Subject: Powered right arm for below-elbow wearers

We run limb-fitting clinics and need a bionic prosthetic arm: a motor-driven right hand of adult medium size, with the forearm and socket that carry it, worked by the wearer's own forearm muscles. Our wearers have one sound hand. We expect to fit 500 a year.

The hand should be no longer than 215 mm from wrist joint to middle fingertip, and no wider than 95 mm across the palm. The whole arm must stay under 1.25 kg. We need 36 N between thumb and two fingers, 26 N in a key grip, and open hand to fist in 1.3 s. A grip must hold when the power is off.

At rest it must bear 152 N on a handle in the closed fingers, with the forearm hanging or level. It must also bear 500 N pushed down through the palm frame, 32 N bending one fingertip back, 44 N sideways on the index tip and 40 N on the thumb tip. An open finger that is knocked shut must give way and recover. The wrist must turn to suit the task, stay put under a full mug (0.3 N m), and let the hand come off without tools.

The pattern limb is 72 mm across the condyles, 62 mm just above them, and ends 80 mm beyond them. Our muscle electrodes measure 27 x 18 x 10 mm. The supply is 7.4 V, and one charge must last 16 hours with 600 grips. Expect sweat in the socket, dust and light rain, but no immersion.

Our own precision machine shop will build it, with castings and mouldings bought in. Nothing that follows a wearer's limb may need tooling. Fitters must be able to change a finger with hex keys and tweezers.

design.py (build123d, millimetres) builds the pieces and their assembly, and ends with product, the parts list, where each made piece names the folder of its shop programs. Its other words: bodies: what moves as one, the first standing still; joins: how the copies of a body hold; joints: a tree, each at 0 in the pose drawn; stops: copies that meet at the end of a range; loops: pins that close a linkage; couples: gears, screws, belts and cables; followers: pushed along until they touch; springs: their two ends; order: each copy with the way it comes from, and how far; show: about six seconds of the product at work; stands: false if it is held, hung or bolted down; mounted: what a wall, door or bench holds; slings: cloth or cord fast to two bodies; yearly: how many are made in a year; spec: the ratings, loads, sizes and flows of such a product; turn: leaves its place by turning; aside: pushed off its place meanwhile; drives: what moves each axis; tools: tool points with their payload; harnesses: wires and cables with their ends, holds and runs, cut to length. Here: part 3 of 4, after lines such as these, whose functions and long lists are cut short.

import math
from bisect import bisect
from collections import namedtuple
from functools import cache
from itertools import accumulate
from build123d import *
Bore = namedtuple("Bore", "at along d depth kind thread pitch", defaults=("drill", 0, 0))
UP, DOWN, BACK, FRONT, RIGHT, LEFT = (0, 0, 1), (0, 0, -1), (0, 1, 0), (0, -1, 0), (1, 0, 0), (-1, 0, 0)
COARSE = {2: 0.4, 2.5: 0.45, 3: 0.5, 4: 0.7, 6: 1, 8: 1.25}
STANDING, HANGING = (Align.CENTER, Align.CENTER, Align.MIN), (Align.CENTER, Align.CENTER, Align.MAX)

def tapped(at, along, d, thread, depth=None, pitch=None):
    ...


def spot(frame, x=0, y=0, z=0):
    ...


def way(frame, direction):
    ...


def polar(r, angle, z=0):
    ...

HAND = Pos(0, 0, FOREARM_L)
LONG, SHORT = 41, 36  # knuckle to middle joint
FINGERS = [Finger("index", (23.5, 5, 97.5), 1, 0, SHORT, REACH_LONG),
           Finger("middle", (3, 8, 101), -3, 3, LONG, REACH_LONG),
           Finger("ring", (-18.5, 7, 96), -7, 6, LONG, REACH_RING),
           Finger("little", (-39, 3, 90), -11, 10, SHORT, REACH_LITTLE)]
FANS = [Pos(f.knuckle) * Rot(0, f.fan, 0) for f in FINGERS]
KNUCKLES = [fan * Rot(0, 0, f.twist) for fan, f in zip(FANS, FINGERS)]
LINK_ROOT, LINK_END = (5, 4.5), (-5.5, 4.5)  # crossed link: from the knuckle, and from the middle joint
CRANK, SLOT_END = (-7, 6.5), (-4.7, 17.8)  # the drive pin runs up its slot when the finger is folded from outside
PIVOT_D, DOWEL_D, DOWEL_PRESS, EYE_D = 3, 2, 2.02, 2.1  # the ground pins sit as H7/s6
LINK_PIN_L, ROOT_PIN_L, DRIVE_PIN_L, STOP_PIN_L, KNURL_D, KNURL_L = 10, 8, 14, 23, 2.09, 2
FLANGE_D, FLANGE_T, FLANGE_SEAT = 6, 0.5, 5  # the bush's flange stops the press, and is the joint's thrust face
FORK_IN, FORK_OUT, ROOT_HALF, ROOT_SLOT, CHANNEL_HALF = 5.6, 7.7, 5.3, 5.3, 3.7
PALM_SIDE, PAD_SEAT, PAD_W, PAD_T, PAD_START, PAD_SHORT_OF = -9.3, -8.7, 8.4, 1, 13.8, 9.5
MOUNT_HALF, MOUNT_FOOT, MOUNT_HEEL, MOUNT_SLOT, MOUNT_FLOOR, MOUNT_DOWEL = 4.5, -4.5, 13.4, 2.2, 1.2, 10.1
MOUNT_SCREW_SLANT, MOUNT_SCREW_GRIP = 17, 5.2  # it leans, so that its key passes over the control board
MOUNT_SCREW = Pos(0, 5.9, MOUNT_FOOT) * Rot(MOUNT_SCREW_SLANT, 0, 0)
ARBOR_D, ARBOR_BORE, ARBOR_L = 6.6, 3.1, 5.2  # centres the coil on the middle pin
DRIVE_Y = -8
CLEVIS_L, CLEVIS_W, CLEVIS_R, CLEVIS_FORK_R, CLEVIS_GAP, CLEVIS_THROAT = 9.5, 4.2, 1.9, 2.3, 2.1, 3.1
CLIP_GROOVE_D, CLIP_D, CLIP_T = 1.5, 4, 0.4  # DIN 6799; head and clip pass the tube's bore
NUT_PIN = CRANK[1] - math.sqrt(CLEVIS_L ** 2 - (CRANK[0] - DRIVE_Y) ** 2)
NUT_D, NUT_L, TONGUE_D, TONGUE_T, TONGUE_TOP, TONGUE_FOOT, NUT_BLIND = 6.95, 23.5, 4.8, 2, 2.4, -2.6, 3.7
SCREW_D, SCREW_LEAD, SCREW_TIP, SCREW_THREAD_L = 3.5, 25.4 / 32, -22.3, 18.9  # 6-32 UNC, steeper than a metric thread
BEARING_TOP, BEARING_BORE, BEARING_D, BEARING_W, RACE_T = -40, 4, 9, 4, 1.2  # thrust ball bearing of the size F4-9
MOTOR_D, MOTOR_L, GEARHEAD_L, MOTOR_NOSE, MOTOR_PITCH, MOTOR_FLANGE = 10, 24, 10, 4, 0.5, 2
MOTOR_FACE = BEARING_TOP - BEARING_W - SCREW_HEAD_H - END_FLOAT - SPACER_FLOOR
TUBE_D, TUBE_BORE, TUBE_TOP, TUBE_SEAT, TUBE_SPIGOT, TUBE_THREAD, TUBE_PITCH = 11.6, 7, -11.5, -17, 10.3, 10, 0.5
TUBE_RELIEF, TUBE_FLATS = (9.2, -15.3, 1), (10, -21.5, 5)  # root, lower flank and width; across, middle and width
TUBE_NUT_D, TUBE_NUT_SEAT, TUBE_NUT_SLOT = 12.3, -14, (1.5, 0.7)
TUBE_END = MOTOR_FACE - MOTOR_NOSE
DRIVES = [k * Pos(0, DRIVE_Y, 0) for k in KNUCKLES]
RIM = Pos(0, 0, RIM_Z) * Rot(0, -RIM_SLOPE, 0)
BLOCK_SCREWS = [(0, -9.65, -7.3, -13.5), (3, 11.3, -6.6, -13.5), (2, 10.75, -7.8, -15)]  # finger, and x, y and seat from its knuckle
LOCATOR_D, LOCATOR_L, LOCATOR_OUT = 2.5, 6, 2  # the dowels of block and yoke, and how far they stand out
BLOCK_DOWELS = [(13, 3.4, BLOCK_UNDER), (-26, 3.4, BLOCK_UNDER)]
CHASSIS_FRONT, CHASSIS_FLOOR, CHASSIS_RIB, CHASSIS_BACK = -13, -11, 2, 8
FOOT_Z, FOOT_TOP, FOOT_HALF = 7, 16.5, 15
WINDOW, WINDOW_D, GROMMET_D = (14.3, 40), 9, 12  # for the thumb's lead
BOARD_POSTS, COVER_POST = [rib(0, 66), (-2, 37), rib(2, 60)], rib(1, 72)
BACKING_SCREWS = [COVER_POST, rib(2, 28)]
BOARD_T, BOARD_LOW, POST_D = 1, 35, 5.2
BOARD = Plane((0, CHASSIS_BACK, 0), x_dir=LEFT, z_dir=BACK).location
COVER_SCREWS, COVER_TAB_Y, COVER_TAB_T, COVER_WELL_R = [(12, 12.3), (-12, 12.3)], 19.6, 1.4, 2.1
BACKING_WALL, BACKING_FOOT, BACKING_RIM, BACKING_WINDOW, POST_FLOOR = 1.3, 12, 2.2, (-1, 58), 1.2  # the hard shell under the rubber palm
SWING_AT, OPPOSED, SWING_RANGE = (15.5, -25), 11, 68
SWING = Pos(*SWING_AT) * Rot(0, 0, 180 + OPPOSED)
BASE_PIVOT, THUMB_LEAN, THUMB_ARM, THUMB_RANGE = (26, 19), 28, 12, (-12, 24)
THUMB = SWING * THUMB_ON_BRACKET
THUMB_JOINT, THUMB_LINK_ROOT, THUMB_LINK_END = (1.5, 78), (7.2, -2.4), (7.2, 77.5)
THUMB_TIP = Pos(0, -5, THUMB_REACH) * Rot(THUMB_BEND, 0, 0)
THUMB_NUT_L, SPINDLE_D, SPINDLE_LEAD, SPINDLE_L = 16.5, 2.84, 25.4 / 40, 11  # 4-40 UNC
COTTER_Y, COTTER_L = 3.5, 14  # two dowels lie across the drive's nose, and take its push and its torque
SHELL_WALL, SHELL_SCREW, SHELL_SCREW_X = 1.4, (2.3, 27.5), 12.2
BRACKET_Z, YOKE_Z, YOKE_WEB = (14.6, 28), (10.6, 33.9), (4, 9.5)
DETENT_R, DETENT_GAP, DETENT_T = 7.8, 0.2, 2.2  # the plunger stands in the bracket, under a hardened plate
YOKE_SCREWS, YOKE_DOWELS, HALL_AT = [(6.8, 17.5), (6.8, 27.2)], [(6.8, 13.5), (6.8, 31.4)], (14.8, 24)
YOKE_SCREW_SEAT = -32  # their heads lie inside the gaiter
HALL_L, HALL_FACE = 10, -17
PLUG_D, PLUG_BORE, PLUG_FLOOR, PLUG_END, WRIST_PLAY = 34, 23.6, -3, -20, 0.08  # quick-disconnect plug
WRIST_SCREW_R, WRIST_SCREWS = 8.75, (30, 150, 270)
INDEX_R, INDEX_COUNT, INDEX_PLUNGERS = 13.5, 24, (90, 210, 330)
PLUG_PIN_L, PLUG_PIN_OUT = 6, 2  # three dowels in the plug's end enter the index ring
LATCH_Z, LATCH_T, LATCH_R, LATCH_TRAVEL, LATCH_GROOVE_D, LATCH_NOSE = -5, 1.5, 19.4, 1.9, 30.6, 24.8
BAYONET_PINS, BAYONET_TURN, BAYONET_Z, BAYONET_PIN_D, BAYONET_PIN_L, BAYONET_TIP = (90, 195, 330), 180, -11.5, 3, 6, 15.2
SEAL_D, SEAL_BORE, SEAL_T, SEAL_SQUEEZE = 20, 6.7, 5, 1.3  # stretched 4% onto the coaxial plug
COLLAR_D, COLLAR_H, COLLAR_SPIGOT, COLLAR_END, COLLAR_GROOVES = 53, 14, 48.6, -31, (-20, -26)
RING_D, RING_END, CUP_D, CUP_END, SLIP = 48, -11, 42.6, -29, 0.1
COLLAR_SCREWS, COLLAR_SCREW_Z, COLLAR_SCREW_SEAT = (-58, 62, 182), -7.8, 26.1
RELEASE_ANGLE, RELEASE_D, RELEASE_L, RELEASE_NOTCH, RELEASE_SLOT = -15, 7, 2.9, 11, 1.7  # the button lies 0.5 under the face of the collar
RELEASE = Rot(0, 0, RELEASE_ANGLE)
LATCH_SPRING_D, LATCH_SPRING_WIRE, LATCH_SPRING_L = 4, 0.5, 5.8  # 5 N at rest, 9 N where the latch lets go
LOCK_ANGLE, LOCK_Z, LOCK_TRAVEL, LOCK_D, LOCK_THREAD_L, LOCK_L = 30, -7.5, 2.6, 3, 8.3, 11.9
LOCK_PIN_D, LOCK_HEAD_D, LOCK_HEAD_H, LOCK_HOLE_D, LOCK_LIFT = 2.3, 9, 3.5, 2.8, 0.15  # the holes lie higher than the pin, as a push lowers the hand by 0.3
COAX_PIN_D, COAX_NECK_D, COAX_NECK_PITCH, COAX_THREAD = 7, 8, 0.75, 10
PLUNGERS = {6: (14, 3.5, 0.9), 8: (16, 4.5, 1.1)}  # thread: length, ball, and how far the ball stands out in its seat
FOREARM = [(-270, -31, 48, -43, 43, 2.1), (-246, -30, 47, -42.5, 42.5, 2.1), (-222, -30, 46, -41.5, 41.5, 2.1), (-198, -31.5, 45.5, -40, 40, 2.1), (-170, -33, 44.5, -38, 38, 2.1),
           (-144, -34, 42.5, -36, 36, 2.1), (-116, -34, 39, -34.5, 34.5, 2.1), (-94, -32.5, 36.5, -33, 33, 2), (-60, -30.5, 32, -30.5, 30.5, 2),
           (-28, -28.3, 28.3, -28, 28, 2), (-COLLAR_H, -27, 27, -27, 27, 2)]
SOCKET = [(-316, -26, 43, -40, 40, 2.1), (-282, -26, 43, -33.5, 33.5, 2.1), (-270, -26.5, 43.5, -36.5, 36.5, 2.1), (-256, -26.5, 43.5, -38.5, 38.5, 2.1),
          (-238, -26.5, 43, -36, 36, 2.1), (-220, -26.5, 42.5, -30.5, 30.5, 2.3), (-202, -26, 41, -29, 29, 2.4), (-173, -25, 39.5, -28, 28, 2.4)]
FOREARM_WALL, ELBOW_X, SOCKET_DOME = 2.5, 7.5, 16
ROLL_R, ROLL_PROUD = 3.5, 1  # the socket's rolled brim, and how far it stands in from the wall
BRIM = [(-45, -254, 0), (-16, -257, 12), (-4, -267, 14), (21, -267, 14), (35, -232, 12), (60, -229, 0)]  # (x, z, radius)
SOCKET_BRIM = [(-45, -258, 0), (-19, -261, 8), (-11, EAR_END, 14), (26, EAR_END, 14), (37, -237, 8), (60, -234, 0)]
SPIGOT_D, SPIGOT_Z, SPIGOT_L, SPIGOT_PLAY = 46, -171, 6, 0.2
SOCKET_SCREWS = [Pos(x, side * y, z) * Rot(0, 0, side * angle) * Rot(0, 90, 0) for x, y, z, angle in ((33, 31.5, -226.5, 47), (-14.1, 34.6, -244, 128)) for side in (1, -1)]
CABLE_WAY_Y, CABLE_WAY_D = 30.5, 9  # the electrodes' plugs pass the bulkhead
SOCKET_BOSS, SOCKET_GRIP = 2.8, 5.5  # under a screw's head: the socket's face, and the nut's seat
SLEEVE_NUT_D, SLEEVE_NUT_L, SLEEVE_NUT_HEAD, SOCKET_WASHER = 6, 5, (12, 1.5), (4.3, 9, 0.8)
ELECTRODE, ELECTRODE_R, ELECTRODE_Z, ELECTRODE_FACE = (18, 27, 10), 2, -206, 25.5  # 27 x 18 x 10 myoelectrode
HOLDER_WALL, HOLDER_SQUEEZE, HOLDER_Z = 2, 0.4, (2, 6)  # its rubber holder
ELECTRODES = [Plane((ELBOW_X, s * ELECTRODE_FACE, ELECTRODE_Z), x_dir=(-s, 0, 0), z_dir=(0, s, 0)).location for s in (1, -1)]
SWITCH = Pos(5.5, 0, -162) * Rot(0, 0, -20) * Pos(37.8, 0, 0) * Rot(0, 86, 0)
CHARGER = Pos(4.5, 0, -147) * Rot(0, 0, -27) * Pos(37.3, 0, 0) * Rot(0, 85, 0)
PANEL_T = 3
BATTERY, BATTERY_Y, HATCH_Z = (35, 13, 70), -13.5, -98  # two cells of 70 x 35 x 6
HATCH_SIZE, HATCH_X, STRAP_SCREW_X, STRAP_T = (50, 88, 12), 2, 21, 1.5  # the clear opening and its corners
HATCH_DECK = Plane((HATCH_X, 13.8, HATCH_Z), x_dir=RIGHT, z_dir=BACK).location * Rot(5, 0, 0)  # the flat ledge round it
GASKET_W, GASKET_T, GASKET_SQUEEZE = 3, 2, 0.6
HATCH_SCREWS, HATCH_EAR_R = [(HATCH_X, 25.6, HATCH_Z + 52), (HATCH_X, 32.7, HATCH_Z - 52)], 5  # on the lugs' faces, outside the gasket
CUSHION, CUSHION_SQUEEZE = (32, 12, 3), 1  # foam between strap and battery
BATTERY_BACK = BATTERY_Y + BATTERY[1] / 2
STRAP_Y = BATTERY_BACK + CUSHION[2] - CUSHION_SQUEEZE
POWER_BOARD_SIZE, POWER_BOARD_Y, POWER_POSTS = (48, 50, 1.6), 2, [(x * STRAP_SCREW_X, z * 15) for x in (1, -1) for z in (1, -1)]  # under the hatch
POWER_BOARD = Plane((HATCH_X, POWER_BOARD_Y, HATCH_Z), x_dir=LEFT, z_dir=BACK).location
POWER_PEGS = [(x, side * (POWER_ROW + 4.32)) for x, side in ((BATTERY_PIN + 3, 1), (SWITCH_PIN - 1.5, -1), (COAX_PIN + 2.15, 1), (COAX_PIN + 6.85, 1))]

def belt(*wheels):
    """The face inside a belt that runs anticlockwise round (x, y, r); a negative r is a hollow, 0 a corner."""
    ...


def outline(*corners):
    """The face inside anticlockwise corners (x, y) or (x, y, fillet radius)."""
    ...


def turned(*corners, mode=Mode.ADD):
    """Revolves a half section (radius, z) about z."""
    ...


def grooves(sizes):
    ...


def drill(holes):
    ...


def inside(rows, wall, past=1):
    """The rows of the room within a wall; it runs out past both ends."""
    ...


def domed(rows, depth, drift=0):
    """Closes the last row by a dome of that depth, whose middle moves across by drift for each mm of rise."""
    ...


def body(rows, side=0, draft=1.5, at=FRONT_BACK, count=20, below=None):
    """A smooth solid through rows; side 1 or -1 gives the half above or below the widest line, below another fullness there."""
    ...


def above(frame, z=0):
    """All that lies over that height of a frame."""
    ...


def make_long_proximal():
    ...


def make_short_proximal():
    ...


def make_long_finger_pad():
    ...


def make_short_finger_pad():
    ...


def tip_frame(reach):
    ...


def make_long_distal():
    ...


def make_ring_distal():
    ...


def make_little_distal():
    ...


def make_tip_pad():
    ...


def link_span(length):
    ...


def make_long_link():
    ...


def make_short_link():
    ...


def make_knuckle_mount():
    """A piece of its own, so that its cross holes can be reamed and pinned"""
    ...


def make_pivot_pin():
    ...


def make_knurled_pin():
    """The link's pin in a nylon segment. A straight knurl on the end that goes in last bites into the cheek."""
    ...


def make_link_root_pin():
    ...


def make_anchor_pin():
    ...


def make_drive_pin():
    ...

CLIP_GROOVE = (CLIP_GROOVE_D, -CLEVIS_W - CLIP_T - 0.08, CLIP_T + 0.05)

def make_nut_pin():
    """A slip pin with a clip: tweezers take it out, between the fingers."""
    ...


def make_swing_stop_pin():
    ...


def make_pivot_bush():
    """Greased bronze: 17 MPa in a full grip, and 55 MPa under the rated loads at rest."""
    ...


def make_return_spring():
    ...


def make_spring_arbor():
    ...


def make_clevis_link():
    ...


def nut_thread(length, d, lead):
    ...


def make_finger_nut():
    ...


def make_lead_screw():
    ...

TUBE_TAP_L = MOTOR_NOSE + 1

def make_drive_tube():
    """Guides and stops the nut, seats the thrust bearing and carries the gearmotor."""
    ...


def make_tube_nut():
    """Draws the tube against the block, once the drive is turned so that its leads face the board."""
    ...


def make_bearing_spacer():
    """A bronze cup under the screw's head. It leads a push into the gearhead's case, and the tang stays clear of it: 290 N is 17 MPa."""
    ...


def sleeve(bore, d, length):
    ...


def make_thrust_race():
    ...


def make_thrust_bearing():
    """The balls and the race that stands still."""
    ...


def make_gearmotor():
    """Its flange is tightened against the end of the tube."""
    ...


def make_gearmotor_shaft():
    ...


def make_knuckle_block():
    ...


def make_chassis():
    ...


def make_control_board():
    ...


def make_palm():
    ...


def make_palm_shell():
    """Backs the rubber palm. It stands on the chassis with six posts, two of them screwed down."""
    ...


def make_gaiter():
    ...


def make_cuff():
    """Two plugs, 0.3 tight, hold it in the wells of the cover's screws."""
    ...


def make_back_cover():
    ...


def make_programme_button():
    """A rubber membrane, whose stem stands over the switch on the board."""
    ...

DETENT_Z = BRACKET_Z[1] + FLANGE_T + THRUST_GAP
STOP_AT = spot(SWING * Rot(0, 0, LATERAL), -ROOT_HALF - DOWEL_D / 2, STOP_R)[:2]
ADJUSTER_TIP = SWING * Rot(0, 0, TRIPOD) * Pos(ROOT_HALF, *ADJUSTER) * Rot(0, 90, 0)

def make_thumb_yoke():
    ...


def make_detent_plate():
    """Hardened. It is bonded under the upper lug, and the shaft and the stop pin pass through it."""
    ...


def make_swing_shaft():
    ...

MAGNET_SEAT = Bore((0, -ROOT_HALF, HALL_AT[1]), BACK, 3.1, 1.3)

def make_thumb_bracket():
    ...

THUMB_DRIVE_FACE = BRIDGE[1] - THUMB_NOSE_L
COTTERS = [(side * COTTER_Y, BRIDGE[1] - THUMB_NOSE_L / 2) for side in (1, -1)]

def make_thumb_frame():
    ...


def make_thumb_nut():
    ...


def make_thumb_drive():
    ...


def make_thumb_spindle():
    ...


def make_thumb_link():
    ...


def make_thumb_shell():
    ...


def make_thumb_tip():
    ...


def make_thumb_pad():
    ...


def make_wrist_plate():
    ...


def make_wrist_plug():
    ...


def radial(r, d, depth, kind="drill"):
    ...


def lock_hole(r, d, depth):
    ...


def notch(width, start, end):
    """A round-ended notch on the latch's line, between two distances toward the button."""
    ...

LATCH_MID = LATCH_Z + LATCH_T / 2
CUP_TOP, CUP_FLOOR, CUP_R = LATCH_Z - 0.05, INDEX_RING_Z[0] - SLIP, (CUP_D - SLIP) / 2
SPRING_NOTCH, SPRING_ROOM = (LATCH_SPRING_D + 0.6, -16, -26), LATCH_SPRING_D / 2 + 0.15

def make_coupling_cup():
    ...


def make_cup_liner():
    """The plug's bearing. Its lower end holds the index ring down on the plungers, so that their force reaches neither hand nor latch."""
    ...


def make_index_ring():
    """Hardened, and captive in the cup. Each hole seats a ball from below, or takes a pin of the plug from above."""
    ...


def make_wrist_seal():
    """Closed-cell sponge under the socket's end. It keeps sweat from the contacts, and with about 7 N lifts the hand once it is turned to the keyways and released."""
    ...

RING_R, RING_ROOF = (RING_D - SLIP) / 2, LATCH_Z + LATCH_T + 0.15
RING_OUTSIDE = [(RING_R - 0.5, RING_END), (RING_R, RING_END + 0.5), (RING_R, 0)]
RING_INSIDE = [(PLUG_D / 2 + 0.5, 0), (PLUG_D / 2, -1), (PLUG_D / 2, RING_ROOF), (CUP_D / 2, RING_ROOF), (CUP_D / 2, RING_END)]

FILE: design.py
RING_NOTCHES = [(SPRING_NOTCH, LATCH_MID + SPRING_ROOM), ((8, 23.5, 30), 0.5)]  # notch, and the height of its roof
RING_HOLES = [*radial(RING_R, 2.7, 3.5), tapped(polar(RING_R, LOCK_ANGLE, LOCK_Z), polar(-1, LOCK_ANGLE), LOCK_D, 3)]


def make_retaining_ring():
    with BuildPart() as p:
        turned(*RING_OUTSIDE, *RING_INSIDE)
        for sizes, roof in RING_NOTCHES:
            extrude(Pos(0, 0, roof) * notch(*sizes), -15, mode=Mode.SUBTRACT)
        drill(RING_HOLES)
    return p.part


COLLAR_OUTSIDE = [(COLLAR_SPIGOT / 2 - 0.6, COLLAR_END), (COLLAR_SPIGOT / 2, COLLAR_END + 1), (COLLAR_SPIGOT / 2, -COLLAR_H), (COLLAR_D / 2, -COLLAR_H),
                  (COLLAR_D / 2, -1.2), (COLLAR_D / 2 - 1.2, 0)]
COLLAR_INSIDE = [(RING_D / 2 + 0.3, 0), (RING_D / 2, -0.3), (RING_D / 2, RING_END), (CUP_D / 2, RING_END), (CUP_D / 2, CUP_END), (19, CUP_END), (19, COLLAR_END)]
BOND_GROOVES = [(COLLAR_SPIGOT - 1.6, z, 2) for z in COLLAR_GROOVES]
COLLAR_HOLES = [*radial(COLLAR_D / 2, 5, COLLAR_D / 2 - COLLAR_SCREW_SEAT, "flat"), *radial(COLLAR_D / 2, 2.7, 3.2), lock_hole(COLLAR_D / 2, LOCK_D + 0.4, 3.2)]


def button_notch():
    return RELEASE * (Plane.XZ.offset(22) * belt((0, LATCH_MID, RELEASE_NOTCH / 2), (0, 6, RELEASE_NOTCH / 2)))


NOTCH_BEVEL = RELEASE_NOTCH / 2 + 1.2  # half its width at the collar's face
BEVEL_LINE = [spot(RELEASE, 0, NOTCH_BEVEL - COLLAR_D / 2, z) for z in (10, LATCH_MID)]  # where its flanks would meet


def make_wrist_collar():
    with BuildPart() as p:
        turned(*COLLAR_OUTSIDE, *COLLAR_INSIDE)
        grooves(BOND_GROOVES)
        extrude(button_notch(), 6, mode=Mode.SUBTRACT)
        with Locations(Plane(BEVEL_LINE[1], x_dir=UP, z_dir=way(RELEASE, FRONT))):
            Cone(0, NOTCH_BEVEL + 1, NOTCH_BEVEL + 1, align=STANDING, mode=Mode.SUBTRACT)
        extrude(Pos(BEVEL_LINE[1]) * RELEASE * outline((0, 0), (-10, -10), (10, -10)), 10, dir=UP, mode=Mode.SUBTRACT)
        drill(COLLAR_HOLES)
    return p.part


LATCH_HOLE, LATCH_HEEL = PLUG_D + 1, 18.1  # it catches 1.35 deep, and lets go with 0.5 to spare


def latch_outline():
    with BuildSketch() as s:
        add(belt((0, -LATCH_TRAVEL, LATCH_R), (0, LATCH_HEEL - LATCH_R, LATCH_R)))
        Rectangle(4, LATCH_NOSE, align=(Align.CENTER, Align.MAX))  # tongue for the button
        Rectangle(2.4, LATCH_HEEL + 2.5, align=(Align.CENTER, Align.MIN))  # tongue for the spring
        with Locations((0, -LATCH_TRAVEL)):
            Circle(LATCH_HOLE / 2, mode=Mode.SUBTRACT)
    return s.face()


def make_wrist_latch():
    with BuildPart() as p:
        extrude(latch_outline(), LATCH_T)
    return p.part


RELEASE_BUTTON = [(0, 0), (RELEASE_D / 2, 0), (RELEASE_D / 2, RELEASE_L, 1), (0, RELEASE_L)]


def make_release_button():
    with BuildPart() as p:
        turned(*RELEASE_BUTTON)
        Box(10, LATCH_T + 0.1, RELEASE_SLOT, align=STANDING, mode=Mode.SUBTRACT)
    return p.part


def make_latch_spring():
    return sleeve(LATCH_SPRING_D - 2 * LATCH_SPRING_WIRE, LATCH_SPRING_D, LATCH_SPRING_L)


WRIST_LOCK = [(0, -LOCK_L), (LOCK_PIN_D / 2 - 0.3, -LOCK_L), (LOCK_PIN_D / 2, 0.3 - LOCK_L), (LOCK_PIN_D / 2, -LOCK_THREAD_L - 0.3), (LOCK_D / 2, -LOCK_THREAD_L),
              (LOCK_D / 2, 0), (LOCK_HEAD_D / 2, 0), (LOCK_HEAD_D / 2, LOCK_HEAD_H - 0.4), (LOCK_HEAD_D / 2 - 0.4, LOCK_HEAD_H), (0, LOCK_HEAD_H)]


def make_wrist_lock():
    """Hardened. Turned in by hand, it keeps the wrist from turning under a heavy handle."""
    with BuildPart() as p:
        turned(*WRIST_LOCK)
        with PolarLocations(LOCK_HEAD_D / 2 + 0.3, 10):  # flutes for the fingers
            Cylinder(0.8, 3 * LOCK_HEAD_H, mode=Mode.SUBTRACT)
    return p.part


def make_coaxial_socket():
    mouth = CUP_FLOOR + SEAL_T - SEAL_SQUEEZE
    with BuildPart() as p:
        turned((COAX_PIN_D / 2 + 0.03, mouth), (5.5, mouth), (5.5, PLUG_FLOOR), (COAX_NECK_D / 2, PLUG_FLOOR), (COAX_NECK_D / 2, FOOT_Z - 0.5),
               (COAX_NECK_D / 2 - 0.5, FOOT_Z), (0, FOOT_Z), (0, -4.5), (COAX_PIN_D / 2 + 0.03, -4.5))
    return p.part


COAX_BASE = CUP_END - 9


def make_coaxial_plug():
    with BuildPart() as p:
        turned((0, COAX_BASE), (10, COAX_BASE), (10, CUP_END), (COAX_THREAD / 2, CUP_END), (COAX_THREAD / 2, CUP_FLOOR), (COAX_PIN_D / 2, CUP_FLOOR),
               (COAX_PIN_D / 2, -5, 1), (0, -5))
        grooves([(COAX_PIN_D - 0.4, z, 0.6) for z in (-15, -12, -9)])  # between the four contact rings
    return p.part


@cache
def forearm_skin(wall=0):
    return body(inside(FOREARM, wall) if wall else FOREARM, draft=0)


def below(brim):
    profile = outline((-45, -320), (60, -320), *brim[::-1])
    return extrude(Plane.XZ.offset(-50) * profile, 100, mode=Mode.SUBTRACT)


def hatch_outline(grown=0):
    wide, long, r = HATCH_SIZE
    return belt(*[(x * (wide / 2 - r), y * (long / 2 - r), r + grown) for x, y in ((-1, -1), (1, -1), (1, 1), (-1, 1))])


def hatch_room(grown=0, sunk=0, lift=0):
    """All over the deck and the two lugs."""
    r = HATCH_EAR_R + grown
    with BuildPart() as p:
        extrude(Pos(0, lift - sunk, 0) * HATCH_DECK * hatch_outline(GASKET_W + grown), 40, dir=BACK)
        for x, y, z in HATCH_SCREWS:
            extrude(Plane.XZ.offset(3 * sunk - y) * belt((x, z, r), (x, HATCH_Z, r)), 20, dir=BACK)
    return p.part


def hatch_opening():
    return extrude(Pos(0, -4, 0) * HATCH_DECK * hatch_outline(), 44, dir=BACK, mode=Mode.PRIVATE)


def gasket_outline():
    with BuildSketch() as s:
        add(hatch_outline(GASKET_W))
        add(hatch_outline(), mode=Mode.SUBTRACT)
    return s.face()


def make_hatch_gasket():
    """Closed-cell sponge, squeezed by 30% when the hatch's ears meet their lugs."""
    with BuildPart() as p:
        extrude(gasket_outline(), GASKET_T)
    return p.part

def forearm_fittings():
    """The battery's cradle, the posts of strap and power board, the hatch's well, and the socket's bulkhead."""
    wide, thick, long = BATTERY
    with BuildPart() as p:
        with Locations(*[(HATCH_X, BATTERY_BACK - 4, HATCH_Z + side * (long / 2 - 2)) for side in (1, -1)]):
            Box(wide + 5, 30, 9, align=(Align.CENTER, Align.MAX, Align.CENTER))
        with Locations(*[Plane((HATCH_X + side * STRAP_SCREW_X, STRAP_Y, HATCH_Z), z_dir=FRONT) for side in (1, -1)]):
            Cylinder(4, 30, align=STANDING)
        with Locations(*[Plane(at, z_dir=FRONT) for at in POWER_SCREWS]):
            Cylinder(3.5, 40, align=STANDING)
        with Locations((HATCH_X, BATTERY_Y + 5, HATCH_Z)):
            Box(wide + 0.8, thick + 10, long + 0.8, mode=Mode.SUBTRACT)
        add(hatch_room(2, FOREARM_WALL))
        with Locations((ELBOW_X, 0, SPIGOT_Z)):
            Cylinder(50, FOREARM_WALL, align=HANGING)
            Cylinder(SPIGOT_D / 2 + FOREARM_WALL, SPIGOT_L, align=HANGING)
            Cylinder((SPIGOT_D + SPIGOT_PLAY) / 2, SPIGOT_L, align=HANGING, mode=Mode.SUBTRACT)
            with Locations((0, CABLE_WAY_Y), (0, -CABLE_WAY_Y)):
                Cylinder(CABLE_WAY_D / 2, SPIGOT_L, align=HANGING, mode=Mode.SUBTRACT)
        add(forearm_skin(1), mode=Mode.INTERSECT)
    return p.part


STRAP_SCREWS = [(HATCH_X + side * STRAP_SCREW_X, STRAP_Y, HATCH_Z) for side in (1, -1)]
POWER_SCREWS = [spot(POWER_BOARD, *at) for at in POWER_POSTS]


def make_forearm_shell():
    with BuildPart() as room:
        add(forearm_skin(FOREARM_WALL))
        add(above(Pos(), COLLAR_END), mode=Mode.SUBTRACT)
        Cylinder(COLLAR_SPIGOT / 2 + 0.25, 2 - COLLAR_END, align=HANGING)
    with BuildPart() as p:
        add(forearm_skin())
        add(room.part, mode=Mode.SUBTRACT)
        below(BRIM)
        add(forearm_fittings())
        add([hatch_room(0.3), hatch_opening()], mode=Mode.SUBTRACT)
        drill([Bore(at, FRONT, 4, 6, "flat") for at in HATCH_SCREWS + STRAP_SCREWS])
        drill([Bore(at, FRONT, 3, 6.5, "flat") for at in POWER_SCREWS])
        for place, hole, seat in ((SWITCH, 12.4, 14.6), (CHARGER, 8.4, 10.8)):  # flat seats for a 12 mm switch and an M8 socket
            with Locations(place):
                Cylinder(seat / 2 + 1, PANEL_T, align=HANGING)
                Cylinder(seat / 2, 3, align=STANDING, mode=Mode.SUBTRACT)
                Cylinder(hole / 2, 12, mode=Mode.SUBTRACT)
        with Locations(*SOCKET_SCREWS):
            Cylinder(6.5, SOCKET_BOSS - 0.02, align=HANGING)
            Cylinder(4.9, 3, align=STANDING, mode=Mode.SUBTRACT)
            Cylinder(SLEEVE_NUT_D / 2 + 0.1, 10, mode=Mode.SUBTRACT)
    return p.part


HATCH_SEAT = 2


def make_battery_hatch():
    with BuildPart() as p:
        add(forearm_skin())
        add(hatch_room(lift=GASKET_T - GASKET_SQUEEZE), mode=Mode.INTERSECT)
        add(forearm_skin(FOREARM_WALL) & hatch_opening(), mode=Mode.SUBTRACT)
        with Locations(*[Plane((x, y + HATCH_SEAT, z), z_dir=BACK) for x, y, z in HATCH_SCREWS]):
            Cylinder(3.1, 4, align=STANDING, mode=Mode.SUBTRACT)
            Cylinder(1.7, 10, mode=Mode.SUBTRACT)
    return p.part


def strap_outline():
    with BuildSketch() as s:
        RectangleRounded(2 * STRAP_SCREW_X + 7, 12, 3)
        with Locations((STRAP_SCREW_X, 0), (-STRAP_SCREW_X, 0)):
            Circle(1.7, mode=Mode.SUBTRACT)
    return s.face()


def make_battery_strap():
    with BuildPart() as p:
        extrude(strap_outline(), STRAP_T)
    return p.part


def power_board_outline():
    wide, long, _ = POWER_BOARD_SIZE
    return outline(*[(x * wide / 2, y * long / 2, 3) for x, y in ((-1, -1), (1, -1), (1, 1), (-1, 1))])


def make_power_board():
    with BuildPart() as p:
        extrude(power_board_outline(), POWER_BOARD_SIZE[2])
        with Locations(*POWER_POSTS):
            Hole(1.1)
        with Locations(*POWER_PEGS):
            Hole(1.5)
    return p.part


CUSHION_OUTLINE = [(x * CUSHION[0] / 2, y * CUSHION[1] / 2, 1) for x, y in ((-1, -1), (1, -1), (1, 1), (-1, 1))]


def make_battery_cushion():
    with BuildPart() as p:
        extrude(outline(*CUSHION_OUTLINE), CUSHION[2])
    return p.part


def electrode_outline(grown=0):
    wide, long, _ = ELECTRODE
    return belt(*[(x * (wide / 2 - ELECTRODE_R), y * (long / 2 - ELECTRODE_R), ELECTRODE_R + grown) for x, y in ((-1, -1), (1, -1), (1, 1), (-1, 1))])


def make_electrode_holder():
    """Grips the electrode, and keeps sweat out of the forearm."""
    low, high = HOLDER_Z
    with BuildPart() as p:
        extrude(Pos(0, 0, high) * electrode_outline(HOLDER_WALL + 1), 1.5)
        extrude(Pos(0, 0, low) * electrode_outline(HOLDER_WALL - HOLDER_SQUEEZE / 2), high - low)
        extrude(electrode_outline(-HOLDER_SQUEEZE / 2), ELECTRODE[2], mode=Mode.SUBTRACT)
    return p.part


def socket_skin(wall=0):
    rows = inside(SOCKET, wall, bool(wall))
    rows[-1][0] = SOCKET[-1][0] - wall
    return body(domed(rows, SOCKET_DOME - wall), draft=0, count=26)


def brim_roll(steps=20):
    """A round bead, rolled outward all along the brim. It is swept from ear to ear, in front and behind."""
    with BuildPart() as room:
        add(socket_skin(FOREARM_WALL))
        below(SOCKET_BRIM)
    flank = room.faces().filter_by(GeomType.BSPLINE).sort_by(Axis.Y)[-1]
    edge = Wire([e for e in flank.edges() if e.center().Y > 1 and e.center().Z < SOCKET_BRIM[-1][1]])
    points = [edge @ ((k + 0.5) / steps) for k in range(steps)]
    half = [at + Vector(flank.normal_at(at).X, flank.normal_at(at).Y).normalized() * (ROLL_R - ROLL_PROUD) for at in points]
    path = Edge.make_spline([*half[steps // 2:], *(Vector(at.X, -at.Y, at.Z) for at in half[::-1]), *half[:steps // 2]], periodic=True)
    front, back = (Solid.sweep(Face(Wire.make_circle(ROLL_R, Plane(path @ u, x_dir=(path % u).cross(Vector(0, side, 0)).cross(path % u), z_dir=path % u))), path.trim(u, u + 0.5))
                   for u, side in ((0, 1), (0.5, -1)))
    return front.fuse(back, glue=True)


def make_inner_socket():
    with BuildPart() as p:
        add(socket_skin())
        with Locations((ELBOW_X, 0, SPIGOT_Z - SOCKET_DOME)):
            Cylinder(SPIGOT_D / 2, SOCKET_DOME, align=STANDING)
        chamfer(p.edges().sort_by(Axis.Z)[-1], 0.8)
        add(Pos(ELBOW_X, 0, SPIGOT_Z - SOCKET_DOME) * Solid.make_cylinder(SPIGOT_D / 2 - 3, SOCKET_DOME) - socket_skin(), mode=Mode.SUBTRACT)
        for e in ELECTRODES:  # frames round the windows
            extrude(e * Pos(0, 0, 1) * electrode_outline(HOLDER_WALL + 2), HOLDER_Z[1] - 1)
        with Locations(*[s * Pos(0, 0, -SOCKET_BOSS) for s in SOCKET_SCREWS]):
            Cone(18, 6.5, 15, align=HANGING)
        add(socket_skin(FOREARM_WALL), mode=Mode.SUBTRACT)
        below(SOCKET_BRIM)
        add(brim_roll())
        for e in ELECTRODES:
            extrude(e * electrode_outline(HOLDER_WALL - HOLDER_SQUEEZE), 10, both=True, mode=Mode.SUBTRACT)
        with Locations(*[s * Pos(0, 0, -SOCKET_GRIP) for s in SOCKET_SCREWS]):  # the nuts' heads lie just under the inner face
            Cylinder(SLEEVE_NUT_D / 2 + 0.1, 10, mode=Mode.SUBTRACT)
            Cone(SLEEVE_NUT_HEAD[0] / 2 + 4, SLEEVE_NUT_HEAD[0] / 2 + 0.2, 11, align=HANGING, mode=Mode.SUBTRACT)
    return p.part


# ======== Bought parts
def make_electrode():
    with BuildPart() as p:
        extrude(Pos(0, 0, 0.5) * electrode_outline(), ELECTRODE[2] - 0.5)
        with GridLocations(0, 9, 1, 3):  # skin contacts
            Box(12, 5, 1, align=STANDING)
    return p.part


def make_battery():
    with BuildPart() as p:
        Box(*BATTERY)
        fillet(p.edges().filter_by(Axis.Z), 2)
    return p.part


def make_power_switch():
    with BuildPart() as p:
        turned((0, -16), (5, -16), (5, -10), (6, -10), (6, 0), (7, 0), (7, 0.7), (6.2, 1.5), (4.7, 1.5), (4.7, 0.8), (4.4, 0.8), (4.4, 2.6, 0.8), (0, 2.6))
        with Locations((2.5, 0, -16), (-2.5, 0, -16)):
            Box(0.5, 2.2, 4, align=HANGING)
    return p.part


def make_charge_socket():
    with BuildPart() as p:
        turned((0, -12), (4, -12), (4, 0), (5.1, 0), (5.1, 1), (4.6, 1.5), (1.95, 1.5), (1.95, -7.5), (0.65, -7.5), (0.65, 0.5), (0, 0.5))
        with Locations((0, 0, -12), (0, -2.6, -12)):
            Box(1.6, 0.3, 5, align=HANGING)
    return p.part


def panel_nut(thread, flats, high):
    with BuildPart() as p:
        with BuildSketch():
            RegularPolygon(flats / 2, 6, major_radius=False, rotation=30)
            Circle(thread / 2, mode=Mode.SUBTRACT)
        extrude(amount=-high)
    return p.part


def make_socket_nut():
    head, high = SLEEVE_NUT_HEAD
    with BuildPart() as p:
        turned((2, -high), (head / 2, -high, 0.9), (head / 2, 0), (SLEEVE_NUT_D / 2, 0), (SLEEVE_NUT_D / 2, SLEEVE_NUT_L, 0.3), (2, SLEEVE_NUT_L))
        with Locations((0, 0, -high)):  # for a screwdriver
            Box(head, 1, 1.2, mode=Mode.SUBTRACT)
    return p.part


def plunger(thread):
    length, ball, _ = PLUNGERS[thread]
    with BuildPart() as p:
        Cylinder(thread / 2, length, align=HANGING)
        chamfer(p.edges().filter_by(GeomType.CIRCLE), 0.08 * thread)
        Cylinder(ball / 2 + 0.03, 0.6 * length, align=HANGING, mode=Mode.SUBTRACT)
        with Locations((0, 0, -length)):
            Box(thread, 0.16 * thread, 0.4 * thread, mode=Mode.SUBTRACT)
    return p.part


def plunger_ball(thread):
    _, ball, out = PLUNGERS[thread]
    with BuildPart() as p:
        with Locations((0, 0, out - ball / 2)):
            Sphere(ball / 2)
    return p.part


def make_grommet():
    wall, rim, bore = CHASSIS_FLOOR - CHASSIS_FRONT, GROMMET_D / 2, WINDOW_D / 2 - 1.3
    with BuildPart() as p:
        turned((bore, -1.5, 0.8), (rim, -1.5, 1), (rim, 0), (WINDOW_D / 2, 0), (WINDOW_D / 2, wall), (rim, wall), (rim, wall + 1.5, 1), (bore, wall + 1.5, 0.8))
    return p.part


def make_nut_pin_clip():
    with BuildPart() as p:
        with BuildSketch():
            Circle(CLIP_D / 2)
            Circle(CLIP_GROOVE_D / 2, mode=Mode.SUBTRACT)
            Rectangle(CLIP_D, 0.85 * CLIP_GROOVE_D, align=(Align.MIN, Align.CENTER), mode=Mode.SUBTRACT)
        extrude(amount=CLIP_T)
    return p.part


def dowel(d, length):
    with BuildPart() as p:
        Cylinder(d / 2, length, align=STANDING)
        chamfer(p.edges().filter_by(GeomType.CIRCLE), min(0.1 * d, 0.1 * length))
    return p.part


HEADS = {"ISO4762": {2: (3.8, 2, 1.5), 2.5: (4.5, 2.5, 2), 3: (5.5, 3, 2.5)}, "ISO7380": {2.5: (4.7, 1.4, 1.5), 3: (5.7, 1.65, 2), 4: (7.6, 2.2, 2.5)},
         "ISO10642": {2: (4.48, 0, 1.3)}, "ISO4026": {3: (3, 0, 1.5)}}  # head diameter, head height, key


def screw(standard, d, length):
    head, high, key = HEADS[standard][d]
    top = {"ISO4762": [(d / 2, 0), (head / 2, 0), (head / 2, high, 0.3)], "ISO7380": [(d / 2, 0), (head / 2, 0), (head / 2, 0.2 * high), (0.33 * head, high, 0.3 * d)],
           "ISO10642": [(d / 2, (d - head) / 2), (head / 2, 0)], "ISO4026": [(d / 2, 0)]}[standard]
    with BuildPart() as p:
        turned((0, -length), (0.38 * d, -length), (d / 2, 0.12 * d - length), *top, (0, high))
        with BuildSketch(Plane.XY.offset(high)):
            RegularPolygon(key / 2, 6, major_radius=False)
        extrude(amount=-0.6 * key, mode=Mode.SUBTRACT)
    return p.part


def insert(d):
    with BuildPart() as p:
        turned((d / 2, -4), (d / 2 + 0.5, -4), (d / 2 + 0.5, 0), (d / 2, 0))
    return p.part


# ======== Places
ALONG_X, FLIP = Rot(0, 90, 0), Rot(180, 0, 0)
ROOTS = [HAND * k for k in KNUCKLES]
MIDDLES = [root * Pos(0, 0, f.length) for root, f in zip(ROOTS, FINGERS)]
AXES = [HAND * d for d in DRIVES]
ON_THUMB = HAND * THUMB
THUMB_BASE, THUMB_OUTER = ON_THUMB * Pos(0, THUMB_ARM, 0), ON_THUMB * Pos(0, *THUMB_JOINT)
PIVOTS = [*ROOTS, THUMB_BASE, *MIDDLES, THUMB_OUTER]
NUT_PINS = [*(axis * Pos(0, 0, NUT_PIN) for axis in AXES), ON_THUMB * Pos(0, 0, CLEVIS_L) * FLIP]
NUT_PIN_HEADS = [pin * ALONG_X * Pos(0, 0, CLEVIS_W / 2) for pin in NUT_PINS]
CLEVIS_TILT = -math.degrees(math.asin((CRANK[0] - DRIVE_Y) / CLEVIS_L))
INDEX_PLACES = [HAND * Pos(polar(INDEX_R, a, CUP_FLOOR)) for a in INDEX_PLUNGERS]
DETENT_PLACE = HAND * SWING * Pos(0, DETENT_R, DETENT_Z - DETENT_GAP)
DETENT_LIFT = PLUNGERS[8][2] - DETENT_GAP
ON_LATCH = HAND * RELEASE * Pos(0, 0, LATCH_MID)


def facing(at, out):
    return HAND * Plane(at, z_dir=out).location


LOCATORS = [*(HAND * RIM * Pos(at) * FLIP for at in BLOCK_DOWELS), *(facing((x, CHASSIS_FRONT, z), FRONT) for x, z in YOKE_DOWELS)]


def cross_pin(frame, at, length, side=1):
    return frame * Pos(-side * length / 2, *at) * Rot(0, side * 90, 0)


def with_length(length):
    return [root for root, f in zip(ROOTS, FINGERS) if f.length == length]


def link_place(length):
    return Pos(0, *LINK_ROOT) * Rot(math.degrees(math.asin((LINK_ROOT[0] - LINK_END[0]) / link_span(length))), 0, 0)


def copies(piece, places):
    return [place * piece for place in places]


if __name__ == "__main__":
    PAD_PLACE = Pos(0, PAD_SEAT, PAD_START) * Rot(90, 0, 0)
    assembly = Compound(children=[
        HAND * make_forearm_shell(),  # Forearm shell-1
        HAND * make_inner_socket(),  # Inner socket-1
        HAND * make_battery_hatch(),  # Battery hatch-1
        HAND * HATCH_DECK * make_hatch_gasket(),  # Hatch gasket-1
        HAND * Pos(HATCH_X, BATTERY_Y, HATCH_Z) * make_battery(),  # Battery-1
        HAND * Pos(HATCH_X, STRAP_Y, HATCH_Z) * Rot(-90, 0, 0) * make_battery_strap(),  # Battery strap-1
        HAND * Pos(HATCH_X, STRAP_Y, HATCH_Z) * Rot(90, 0, 0) * make_battery_cushion(),  # Battery cushion-1
        *copies(insert(3), [facing(at, BACK) for at in HATCH_SCREWS + STRAP_SCREWS]),  # Forearm insert
        *copies(screw("ISO7380", 3, 6), [facing(at, BACK) * Pos(0, 0, grip) for places, grip in ((HATCH_SCREWS, HATCH_SEAT), (STRAP_SCREWS, STRAP_T)) for at in places]),  # Forearm screw
        *copies(make_socket_nut(), [HAND * s * Pos(0, 0, -SOCKET_GRIP) for s in SOCKET_SCREWS]),  # Socket nut
        *copies(sleeve(*SOCKET_WASHER), [HAND * s for s in SOCKET_SCREWS]),  # Socket washer
        *copies(screw("ISO7380", 4, 6), [HAND * s * Pos(0, 0, SOCKET_WASHER[2]) for s in SOCKET_SCREWS]),  # Socket screw
        HAND * POWER_BOARD * make_power_board(),  # Power board-1
        *copies(insert(2), [facing(at, BACK) for at in POWER_SCREWS]),  # Power board insert
        *copies(make_electrode_holder(), [HAND * e for e in ELECTRODES]),  # Electrode holder
        *copies(make_electrode(), [HAND * e for e in ELECTRODES]),  # Electrode
        HAND * SWITCH * make_power_switch(),  # Power switch-1
        HAND * SWITCH * Pos(0, 0, -PANEL_T) * panel_nut(12, 14, 3),  # Switch nut-1
        HAND * CHARGER * make_charge_socket(),  # Charge socket-1
        HAND * CHARGER * Pos(0, 0, -PANEL_T) * panel_nut(8, 10, 2),  # Charge socket nut-1
        HAND * make_wrist_collar(),  # Wrist collar-1
        HAND * make_coupling_cup(),  # Coupling cup-1
        HAND * make_index_ring(),  # Index ring-1
        HAND * make_cup_liner(),  # Cup liner-1
        *copies(dowel(BAYONET_PIN_D, BAYONET_PIN_L), [facing(polar(BAYONET_TIP, a, BAYONET_Z), polar(1, a)) for a in BAYONET_PINS]),  # Bayonet pin
        HAND * make_retaining_ring(),  # Retaining ring-1
        *copies(screw("ISO7380", 2.5, 8), [facing(polar(COLLAR_SCREW_SEAT, a, COLLAR_SCREW_Z), polar(1, a)) for a in COLLAR_SCREWS]),  # Collar screw
        facing(polar(COLLAR_D / 2 + LOCK_TRAVEL, LOCK_ANGLE, LOCK_Z), polar(1, LOCK_ANGLE)) * make_wrist_lock(),  # Wrist lock-1
        HAND * RELEASE * Pos(0, 0, LATCH_Z) * make_wrist_latch(),  # Wrist latch-1
        ON_LATCH * Pos(0, RELEASE_SLOT - LATCH_NOSE, 0) * Rot(90, 0, 0) * make_release_button(),  # Release button-1
        ON_LATCH * Pos(0, LATCH_HEEL, 0) * Rot(-90, 0, 0) * make_latch_spring(),  # Latch spring-1
        *copies(plunger(6), INDEX_PLACES),  # Index plunger
        *copies(plunger_ball(6), INDEX_PLACES),  # Index ball
        HAND * make_coaxial_plug(),  # Coaxial plug-1
        HAND * make_coaxial_socket(),  # Coaxial socket-1
        HAND * make_wrist_plug(),  # Wrist plug-1
        *copies(dowel(DOWEL_D, PLUG_PIN_L), [HAND * Pos(polar(INDEX_R, a, PLUG_END - PLUG_PIN_OUT)) for a in INDEX_PLUNGERS]),  # Plug pin
        HAND * Pos(0, 0, CUP_FLOOR) * make_wrist_seal(),  # Wrist seal-1
        HAND * make_wrist_plate(),  # Wrist plate-1
        *copies(screw("ISO4762", 3, 16), [facing(polar(WRIST_SCREW_R, a, PLUG_FLOOR), DOWN) for a in WRIST_SCREWS]),  # Wrist screw
        HAND * make_chassis(),  # Chassis-1
        facing((WINDOW[0], CHASSIS_FRONT, WINDOW[1]), BACK) * make_grommet(),  # Grommet-1
        HAND * RIM * make_knuckle_block(),  # Knuckle block-1
        *copies(screw("ISO4762", 3, 12), [HAND * FANS[k] * Pos(*at) for k, *at in BLOCK_SCREWS]),  # Block screw
        *copies(dowel(LOCATOR_D, LOCATOR_L), [place * Pos(0, 0, -LOCATOR_OUT) for place in LOCATORS]),  # Chassis dowel
        *copies(make_knuckle_mount(), ROOTS),  # Knuckle mount
        *copies(screw("ISO4762", 3, 10), [root * MOUNT_SCREW * Pos(0, 0, -MOUNT_SCREW_GRIP) * FLIP for root in ROOTS]),  # Mount screw
        *copies(dowel(DOWEL_D, 5), [root * Pos(0, MOUNT_DOWEL, MOUNT_FOOT - LOCATOR_OUT) for root in ROOTS]),  # Mount dowel
        *copies(make_long_proximal(), with_length(LONG)),  # Long proximal
        *copies(make_short_proximal(), with_length(SHORT)),  # Short proximal
        *copies(make_long_finger_pad(), [root * PAD_PLACE for root in with_length(LONG)]),  # Long finger pad
        *copies(make_short_finger_pad(), [root * PAD_PLACE for root in with_length(SHORT)]),  # Short finger pad
        *copies(make_long_link(), [root * link_place(LONG) for root in with_length(LONG)]),  # Long link
        *copies(make_short_link(), [root * link_place(SHORT) for root in with_length(SHORT)]),  # Short link
        *copies(make_long_distal(), MIDDLES[:2]),  # Long distal
        MIDDLES[2] * make_ring_distal(),  # Ring distal-1
        MIDDLES[3] * make_little_distal(),  # Little distal-1
        *copies(make_tip_pad(), [m * tip_frame(f.reach) for m, f in zip(MIDDLES, FINGERS)]),  # Tip pad
        *copies(make_return_spring(), MIDDLES),  # Return spring
        *copies(make_spring_arbor(), [cross_pin(m, (0, 0), ARBOR_L) for m in MIDDLES]),  # Spring arbor
        *copies(make_pivot_pin(), [p * ALONG_X * Pos(0, 0, FORK_OUT) for p in PIVOTS]),  # Pivot pin
        *copies(make_pivot_bush(), [*(p * Rot(0, turn, 0) * Pos(0, 0, -FLANGE_SEAT) for p in PIVOTS for turn in (90, -90)),
                                    HAND * Pos(*SWING_AT, BRACKET_Z[0]), HAND * Pos(*SWING_AT, BRACKET_Z[1]) * FLIP]),  # Pivot bush
        *copies(make_link_root_pin(), [cross_pin(root, LINK_ROOT, ROOT_PIN_L) for root in ROOTS]),  # Link root pin
        *copies(make_knurled_pin(), [*(cross_pin(m, LINK_END, LINK_PIN_L) for m in MIDDLES), cross_pin(ON_THUMB, THUMB_LINK_END, LINK_PIN_L)]),  # Knurled pin
        *copies(make_anchor_pin(), [cross_pin(ON_THUMB, at, LINK_PIN_L, -1) for at in (THUMB_LINK_ROOT, (0, 0))]),  # Anchor pin
        *copies(make_drive_pin(), [cross_pin(root, CRANK, DRIVE_PIN_L) for root in ROOTS]),  # Drive pin
        *copies(make_clevis_link(), [*(pin * Rot(CLEVIS_TILT, 0, 0) for pin in NUT_PINS[:4]), NUT_PINS[4]]),  # Clevis link
        *copies(make_nut_pin(), NUT_PIN_HEADS),  # Nut pin
        *copies(make_nut_pin_clip(), [head * Pos(0, 0, CLIP_GROOVE[1]) * Rot(0, 0, 90) for head in NUT_PIN_HEADS]),  # Nut pin clip
        *copies(make_finger_nut(), NUT_PINS[:4]),  # Finger nut
        *copies(make_lead_screw(), AXES),  # Lead screw
        *copies(make_drive_tube(), AXES),  # Drive tube
        *copies(make_tube_nut(), AXES),  # Tube nut
        *copies(make_thrust_race(), [a * Pos(0, 0, BEARING_TOP - BEARING_W) for a in AXES]),  # Thrust race
        *copies(make_thrust_bearing(), [a * Pos(0, 0, BEARING_TOP - BEARING_W) for a in AXES]),  # Thrust bearing
        *copies(make_bearing_spacer(), [a * Pos(0, 0, MOTOR_FACE) for a in AXES]),  # Bearing spacer
        *copies(make_gearmotor(), [a * Pos(0, 0, MOTOR_FACE) for a in AXES]),  # Gearmotor
        *copies(make_gearmotor_shaft(), [a * Pos(0, 0, MOTOR_FACE) for a in AXES]),  # Gearmotor shaft
        HAND * make_thumb_yoke(),  # Thumb yoke-1
        *copies(screw("ISO4762", 2.5, 25), [facing((x, YOKE_SCREW_SEAT, z), FRONT) for x, z in YOKE_SCREWS]),  # Yoke screw
        HAND * Pos(*SWING_AT, YOKE_Z[1]) * make_swing_shaft(),  # Swing shaft-1
        HAND * Pos(*STOP_AT, YOKE_Z[1] - STOP_PIN_L) * make_swing_stop_pin(),  # Swing stop pin-1
        HAND * ADJUSTER_TIP * Pos(0, 0, 6) * screw("ISO4026", 3, 6),  # Thumb adjuster-1
        HAND * make_detent_plate(),  # Detent plate-1
        DETENT_PLACE * plunger(8),  # Detent plunger-1
        DETENT_PLACE * Pos(0, 0, -DETENT_LIFT) * plunger_ball(8),  # Detent ball-1
        facing((HALL_AT[0], HALL_FACE, HALL_AT[1]), BACK) * dowel(3, HALL_L),  # Hall switch-1
        HAND * SWING * make_thumb_bracket(),  # Thumb bracket-1
        HAND * SWING * Plane(MAGNET_SEAT.at, z_dir=BACK).location * Pos(0, 0, MAGNET_SEAT.depth - 1) * dowel(3, 1),  # Thumb magnet-1
        ON_THUMB * make_thumb_frame(),  # Thumb frame-1
        NUT_PINS[4] * make_thumb_nut(),  # Thumb nut-1
        ON_THUMB * Pos(0, 0, THUMB_DRIVE_FACE) * make_thumb_drive(),  # Thumb drive-1
        ON_THUMB * Pos(0, 0, THUMB_DRIVE_FACE) * make_thumb_spindle(),  # Thumb spindle-1
        *copies(dowel(DOWEL_D, COTTER_L), [cross_pin(ON_THUMB, at, COTTER_L) for at in COTTERS]),  # Drive cotter
        ON_THUMB * Pos(0, *THUMB_LINK_ROOT) * make_thumb_link(),  # Thumb link-1
        ON_THUMB * make_thumb_shell(),  # Thumb shell-1
        *copies(screw("ISO10642", 2, 8), [ON_THUMB * Pos(side * SHELL_SCREW_X, *SHELL_SCREW) * Rot(0, side * 90, 0) for side in (1, -1)]),  # Shell screw
        THUMB_OUTER * make_thumb_tip(),  # Thumb tip-1
        THUMB_OUTER * THUMB_TIP * make_thumb_pad(),  # Thumb pad-1
        HAND * BOARD * make_control_board(),  # Control board-1
        *copies(screw("ISO4762", 2, 5), [*(facing((x, CHASSIS_BACK + BOARD_T, z), BACK) for x, z in BOARD_POSTS),
                                         *(facing(at, BACK) * Pos(0, 0, POWER_BOARD_SIZE[2]) for at in POWER_SCREWS)]),  # Board screw
        HAND * make_back_cover(),  # Back cover-1
        HAND * make_programme_button(),  # Programme button-1
        *copies(screw("ISO4762", 2, 6), [facing((x, CHASSIS_BACK + COVER_TAB_T, z), BACK) for x, z in COVER_SCREWS]),  # Cover screw
        *copies(screw("ISO4762", 2, 6), [facing((x, CHASSIS_FRONT - POST_FLOOR, z), FRONT) for x, z in BACKING_SCREWS]),  # Palm shell screw
        HAND * make_palm_shell(),  # Palm shell-1
        HAND * make_cuff(),  # Cuff-1
        HAND * make_palm(),  # Palm-1
        HAND * make_gaiter(),  # Gaiter-1
    ])


# ======== Product
def made(material, finish, *names, **more):
    return {name: {"folder": name.lower().replace(" ", "_"), "material": material, "finish": finish, **more} for name in names}


def bought(name, material, finish, grams, **more):
    return {"bought": name, "material": material, "finish": finish, "grams": grams, **more}


def thread(d, pitch, z0, z1, male=True):
    return {"male": male, "d": d, "pitch": pitch, "from": [0, 0, z0], "to": [0, 0, z1]}


def tap(h, frame=Pos()):
    return {"male": False, "d": h.d, "pitch": h.pitch, "from": spot(frame, *h.at), "to": spot(frame, *(Vector(h.at) + Vector(h.along) * h.thread))}

def joint(kind, name, on, frame, axis=RIGHT, **more):
    return {"name": name, "type": kind, "on": on, "moves": more.pop("moves", name), "at": spot(frame), "axis": way(frame, axis), **more}


def loop(first, second, frame, at):
    return {"between": [first, second], "at": spot(frame, 0, *at), "axis": way(frame, RIGHT)}


def put(names, direction=None, travel=30, frame=HAND):
    step = {"put": names.split(", ")}
    return step | {"from": way(frame, direction), "travel": travel} if direction else step


def group(name, *steps):
    return {"group": name, "steps": list(steps)}


def numbered(name, *numbers):
    return [f"{name}-{n}" for n in numbers]


def bushes(pivot):
    return numbered("Pivot bush", 2 * pivot - 1, 2 * pivot)


def put_bushes(pivot):
    return [put(bush, side, 6, PIVOTS[pivot - 1]) for bush, side in zip(bushes(pivot), (LEFT, RIGHT))]


# The 10 x 24 motors have a 6 V winding that stalls at 4.6 mN m. On 7.4 V they give 5.7 mN m at 1.25 A, and 15200 rpm free.
# Both threads run in MoS2 grease, at a friction of 0.10 to 0.15; the forces here are those at 0.15.
# They rise by 4.8 degrees, and hold without current: 666 N for 32 N at an open fingertip, 425 N for 40 N at the thumb's pad.
# Two fingers make the tripod grip of 36 N in 0.55 s; the whole stroke takes 1.14 s.
# Thumb: through 22:1 the nut could pull 320 N; the controller allows 300, which is 3.6 N m and a key grip of 28 N. The whole stroke takes 1 s.
# Both gear motors are made to order; the torques in their names are at stall.
GEARMOTOR = "planetary gear motor 10 x 34, 17:1, 7.4 V, 894 rpm, 0.078 N m, encoder"
THUMB_DRIVE = "spindle gear motor 10 x 49, 22:1, 7.4 V, 690 rpm, 0.1 N m, encoder, 300 N thrust, 450 N at rest"
THRUST_BEARING = "thrust ball bearing 4 x 9 x 4, grooved, full complement of ten 2 mm balls, 1700 N at rest"
# The plungers hold the wrist with 1 N m against 0.3 from a full cup, and the thumb with 0.4 N m: 7 N sideways at its pad.
INDEX_PLUNGER, DETENT_PLUNGER = (f"ball plunger {size}, slot, stainless, heavy spring, {force} N" for size, force in (("M6 x 14", "19 to 28"), ("M8 x 16", "36 to 62")))
BLACK_ANODISED, GLOSS_BLACK, BLACK_RUBBER = "black anodised", "#121216 paint", "black rubber"

PIECES = {
    **made("PA12", GLOSS_BLACK, "Forearm shell", "Battery hatch"),
    **made("PA12", "black plastic", "Inner socket"),
    **made("aluminium 5052-H32", "aluminium", "Battery strap"),
    **made("aluminium 6061-T6", BLACK_ANODISED, "Wrist collar", "Release button", "Wrist plate"),
    **made("aluminium 7075-T6", "aluminium", "Coupling cup", "Wrist plug", "Chassis", "Thumb yoke", "Thumb bracket", "Thumb frame"),
    **made("aluminium 7075-T6", "polished aluminium", "Knuckle block"),
    **made("aluminium 7075-T6", "aluminium", "Drive tube", threads=[thread(TUBE_THREAD, TUBE_PITCH, TUBE_TOP, sum(TUBE_RELIEF[1:])),
                                                                   thread(MOTOR_D, MOTOR_PITCH, TUBE_END, TUBE_END + TUBE_TAP_L, False)]),
    **made("stainless steel 303", "stainless steel", "Tube nut", threads=[thread(TUBE_THREAD, TUBE_PITCH, TUBE_NUT_SEAT, TUBE_TOP, False)]),
    **made("aluminium A356", "polished aluminium", "Knuckle mount"),  # all castings are treated to T6
    **made("aluminium A356", GLOSS_BLACK, "Long proximal", "Short proximal", inside="polished aluminium"),
    **made("PA6-GF30", "black plastic", "Long distal", "Ring distal", "Little distal", "Thumb tip", "Thumb shell"),
    **made("PC-ABS", "black plastic", "Back cover", "Palm shell"),
    **made("rubber NBR", BLACK_RUBBER, "Long finger pad", "Short finger pad", "Tip pad", "Thumb pad", "Programme button", "Cuff", "Palm", "Gaiter"),
    **made("silicone", "grey rubber", "Electrode holder"),
    **made("foam", "black foam", "Battery cushion", "Wrist seal", "Hatch gasket"),
    **made("stainless spring steel 301", "stainless steel", "Long link", "Short link", "Thumb link", "Wrist latch"),
    **made("stainless steel 304", "stainless steel", "Latch spring"),
    **made("stainless steel 420", "stainless steel", "Pivot pin", "Swing shaft", "Knurled pin", "Link root pin", "Anchor pin", "Drive pin", "Nut pin", "Swing stop pin",
           "Index ring", "Detent plate"),
    **made("stainless steel 303", "stainless steel", "Retaining ring"),
    **made("stainless steel 420", "stainless steel", "Wrist lock", threads=[thread(LOCK_D, COARSE[LOCK_D], 0, -LOCK_THREAD_L)]),
    **made("stainless steel 303", "stainless steel", "Lead screw", threads=[thread(SCREW_D, SCREW_LEAD, SCREW_TIP, SCREW_TIP - SCREW_THREAD_L)]),
    **made("phosphor bronze", "nickel", "Finger nut", threads=[tap(nut_thread(NUT_L, SCREW_D, SCREW_LEAD))]),
    **made("phosphor bronze", "nickel", "Thumb nut", threads=[tap(nut_thread(THUMB_NUT_L, SPINDLE_D, SPINDLE_LEAD))]),
    **made("brass C360", "brass", "Clevis link"),
    **made("phosphor bronze", "bronze", "Pivot bush", "Bearing spacer", "Cup liner"),
    **made("acetal (POM)", "black plastic", "Spring arbor"),
    **made("stainless spring steel 301", "stainless steel", "Return spring", flexible=True),
    **made("FR4", "green plastic", "Control board", "Power board"),
    "Gearmotor": bought(GEARMOTOR, "steel", "nickel", 14.5, threads=[thread(MOTOR_D, MOTOR_PITCH, 0, -MOTOR_NOSE)]),
    "Gearmotor shaft": bought(GEARMOTOR, "steel", "steel", 0.5),
    "Thumb drive": bought(THUMB_DRIVE, "steel", "nickel", 16),
    "Thumb spindle": bought(THUMB_DRIVE, "steel", "steel", 1, threads=[thread(SPINDLE_D, SPINDLE_LEAD, 0, -SPINDLE_L)]),
    "Thrust race": bought(THRUST_BEARING, "hardened steel", "steel", 0.45),
    "Thrust bearing": bought(THRUST_BEARING, "hardened steel", "steel", 0.75),
    "Battery": bought("lithium polymer battery pack 2S, 7.4 V, 1.3 Ah, 6 A, with protection board and thermistor, 70 x 35 x 13", "plastic", "blue plastic", 62),
    "Electrode": bought("myoelectric electrode sensor with amplifier, 27 x 18 x 10, 5 to 19 V", "plastic", "grey plastic", 4.4),
    "Power switch": bought("latching push switch 12 mm, sealed, 5 A 24 V", "stainless steel 304", "stainless steel", 6, threads=[thread(12, 0.75, 0, -10)]),
    "Switch nut": bought("panel nut M12 x 0.75", "brass", "nickel", 1.1, threads=[thread(12, 0.75, 0, -3, False)]),
    "Charge socket": bought("DC charging jack 3.5 mm, two tags, M8 bush, 12 V 1 A", "plastic", "black plastic", 1, threads=[thread(8, 0.75, 0, -12)]),
    "Charge socket nut": bought("panel nut M8 x 0.75", "brass", "nickel", 0.6, threads=[thread(8, 0.75, 0, -2, False)]),
    "Coaxial plug": bought("prosthetic wrist coaxial plug, 4 slip rings, 6 A", "plastic", "gold", 8, threads=[thread(COAX_THREAD, 1, CUP_END, CUP_FLOOR)]),
    "Coaxial socket": bought("prosthetic wrist coaxial socket, 4 wipers, 6 A, with leads", "plastic", "black plastic", 4, threads=[thread(COAX_NECK_D, COAX_NECK_PITCH, PLUG_FLOOR, FOOT_Z)]),
    "Socket nut": bought("sleeve nut M4 x 5, slotted flat head 12, stainless", "stainless steel 303", "stainless steel", 1.7, threads=[thread(4, COARSE[4], -SLEEVE_NUT_HEAD[1], SLEEVE_NUT_L, False)]),
    "Grommet": bought("open cable grommet for a 9 mm hole in a 2 mm wall", "rubber", BLACK_RUBBER, 0.3),
    "Hall switch": bought("Hall switch sensor in a 3 x 10 barrel, 3.3 V, on at 7 mT, off at 4 mT, with leads", "brass", "black plastic", 0.4),
    "Index plunger": bought(INDEX_PLUNGER, "stainless steel 303", "stainless steel", 2.3, threads=[thread(6, COARSE[6], 0, -PLUNGERS[6][0])]),
    "Index ball": bought(INDEX_PLUNGER, "hardened stainless steel", "stainless steel", 0.18),
    "Detent plunger": bought(DETENT_PLUNGER, "stainless steel 303", "stainless steel", 3.9, threads=[thread(8, COARSE[8], 0, -PLUNGERS[8][0])]),
    "Detent ball": bought(DETENT_PLUNGER, "hardened stainless steel", "stainless steel", 0.37),
    **{name: {"bought": size} for name, size in {
        "Thumb magnet": "MAGNET 3x1", "Nut pin clip": "DIN6799 1.5", "Forearm insert": "INSERT M3x4", "Power board insert": "INSERT M2x4"}.items()},
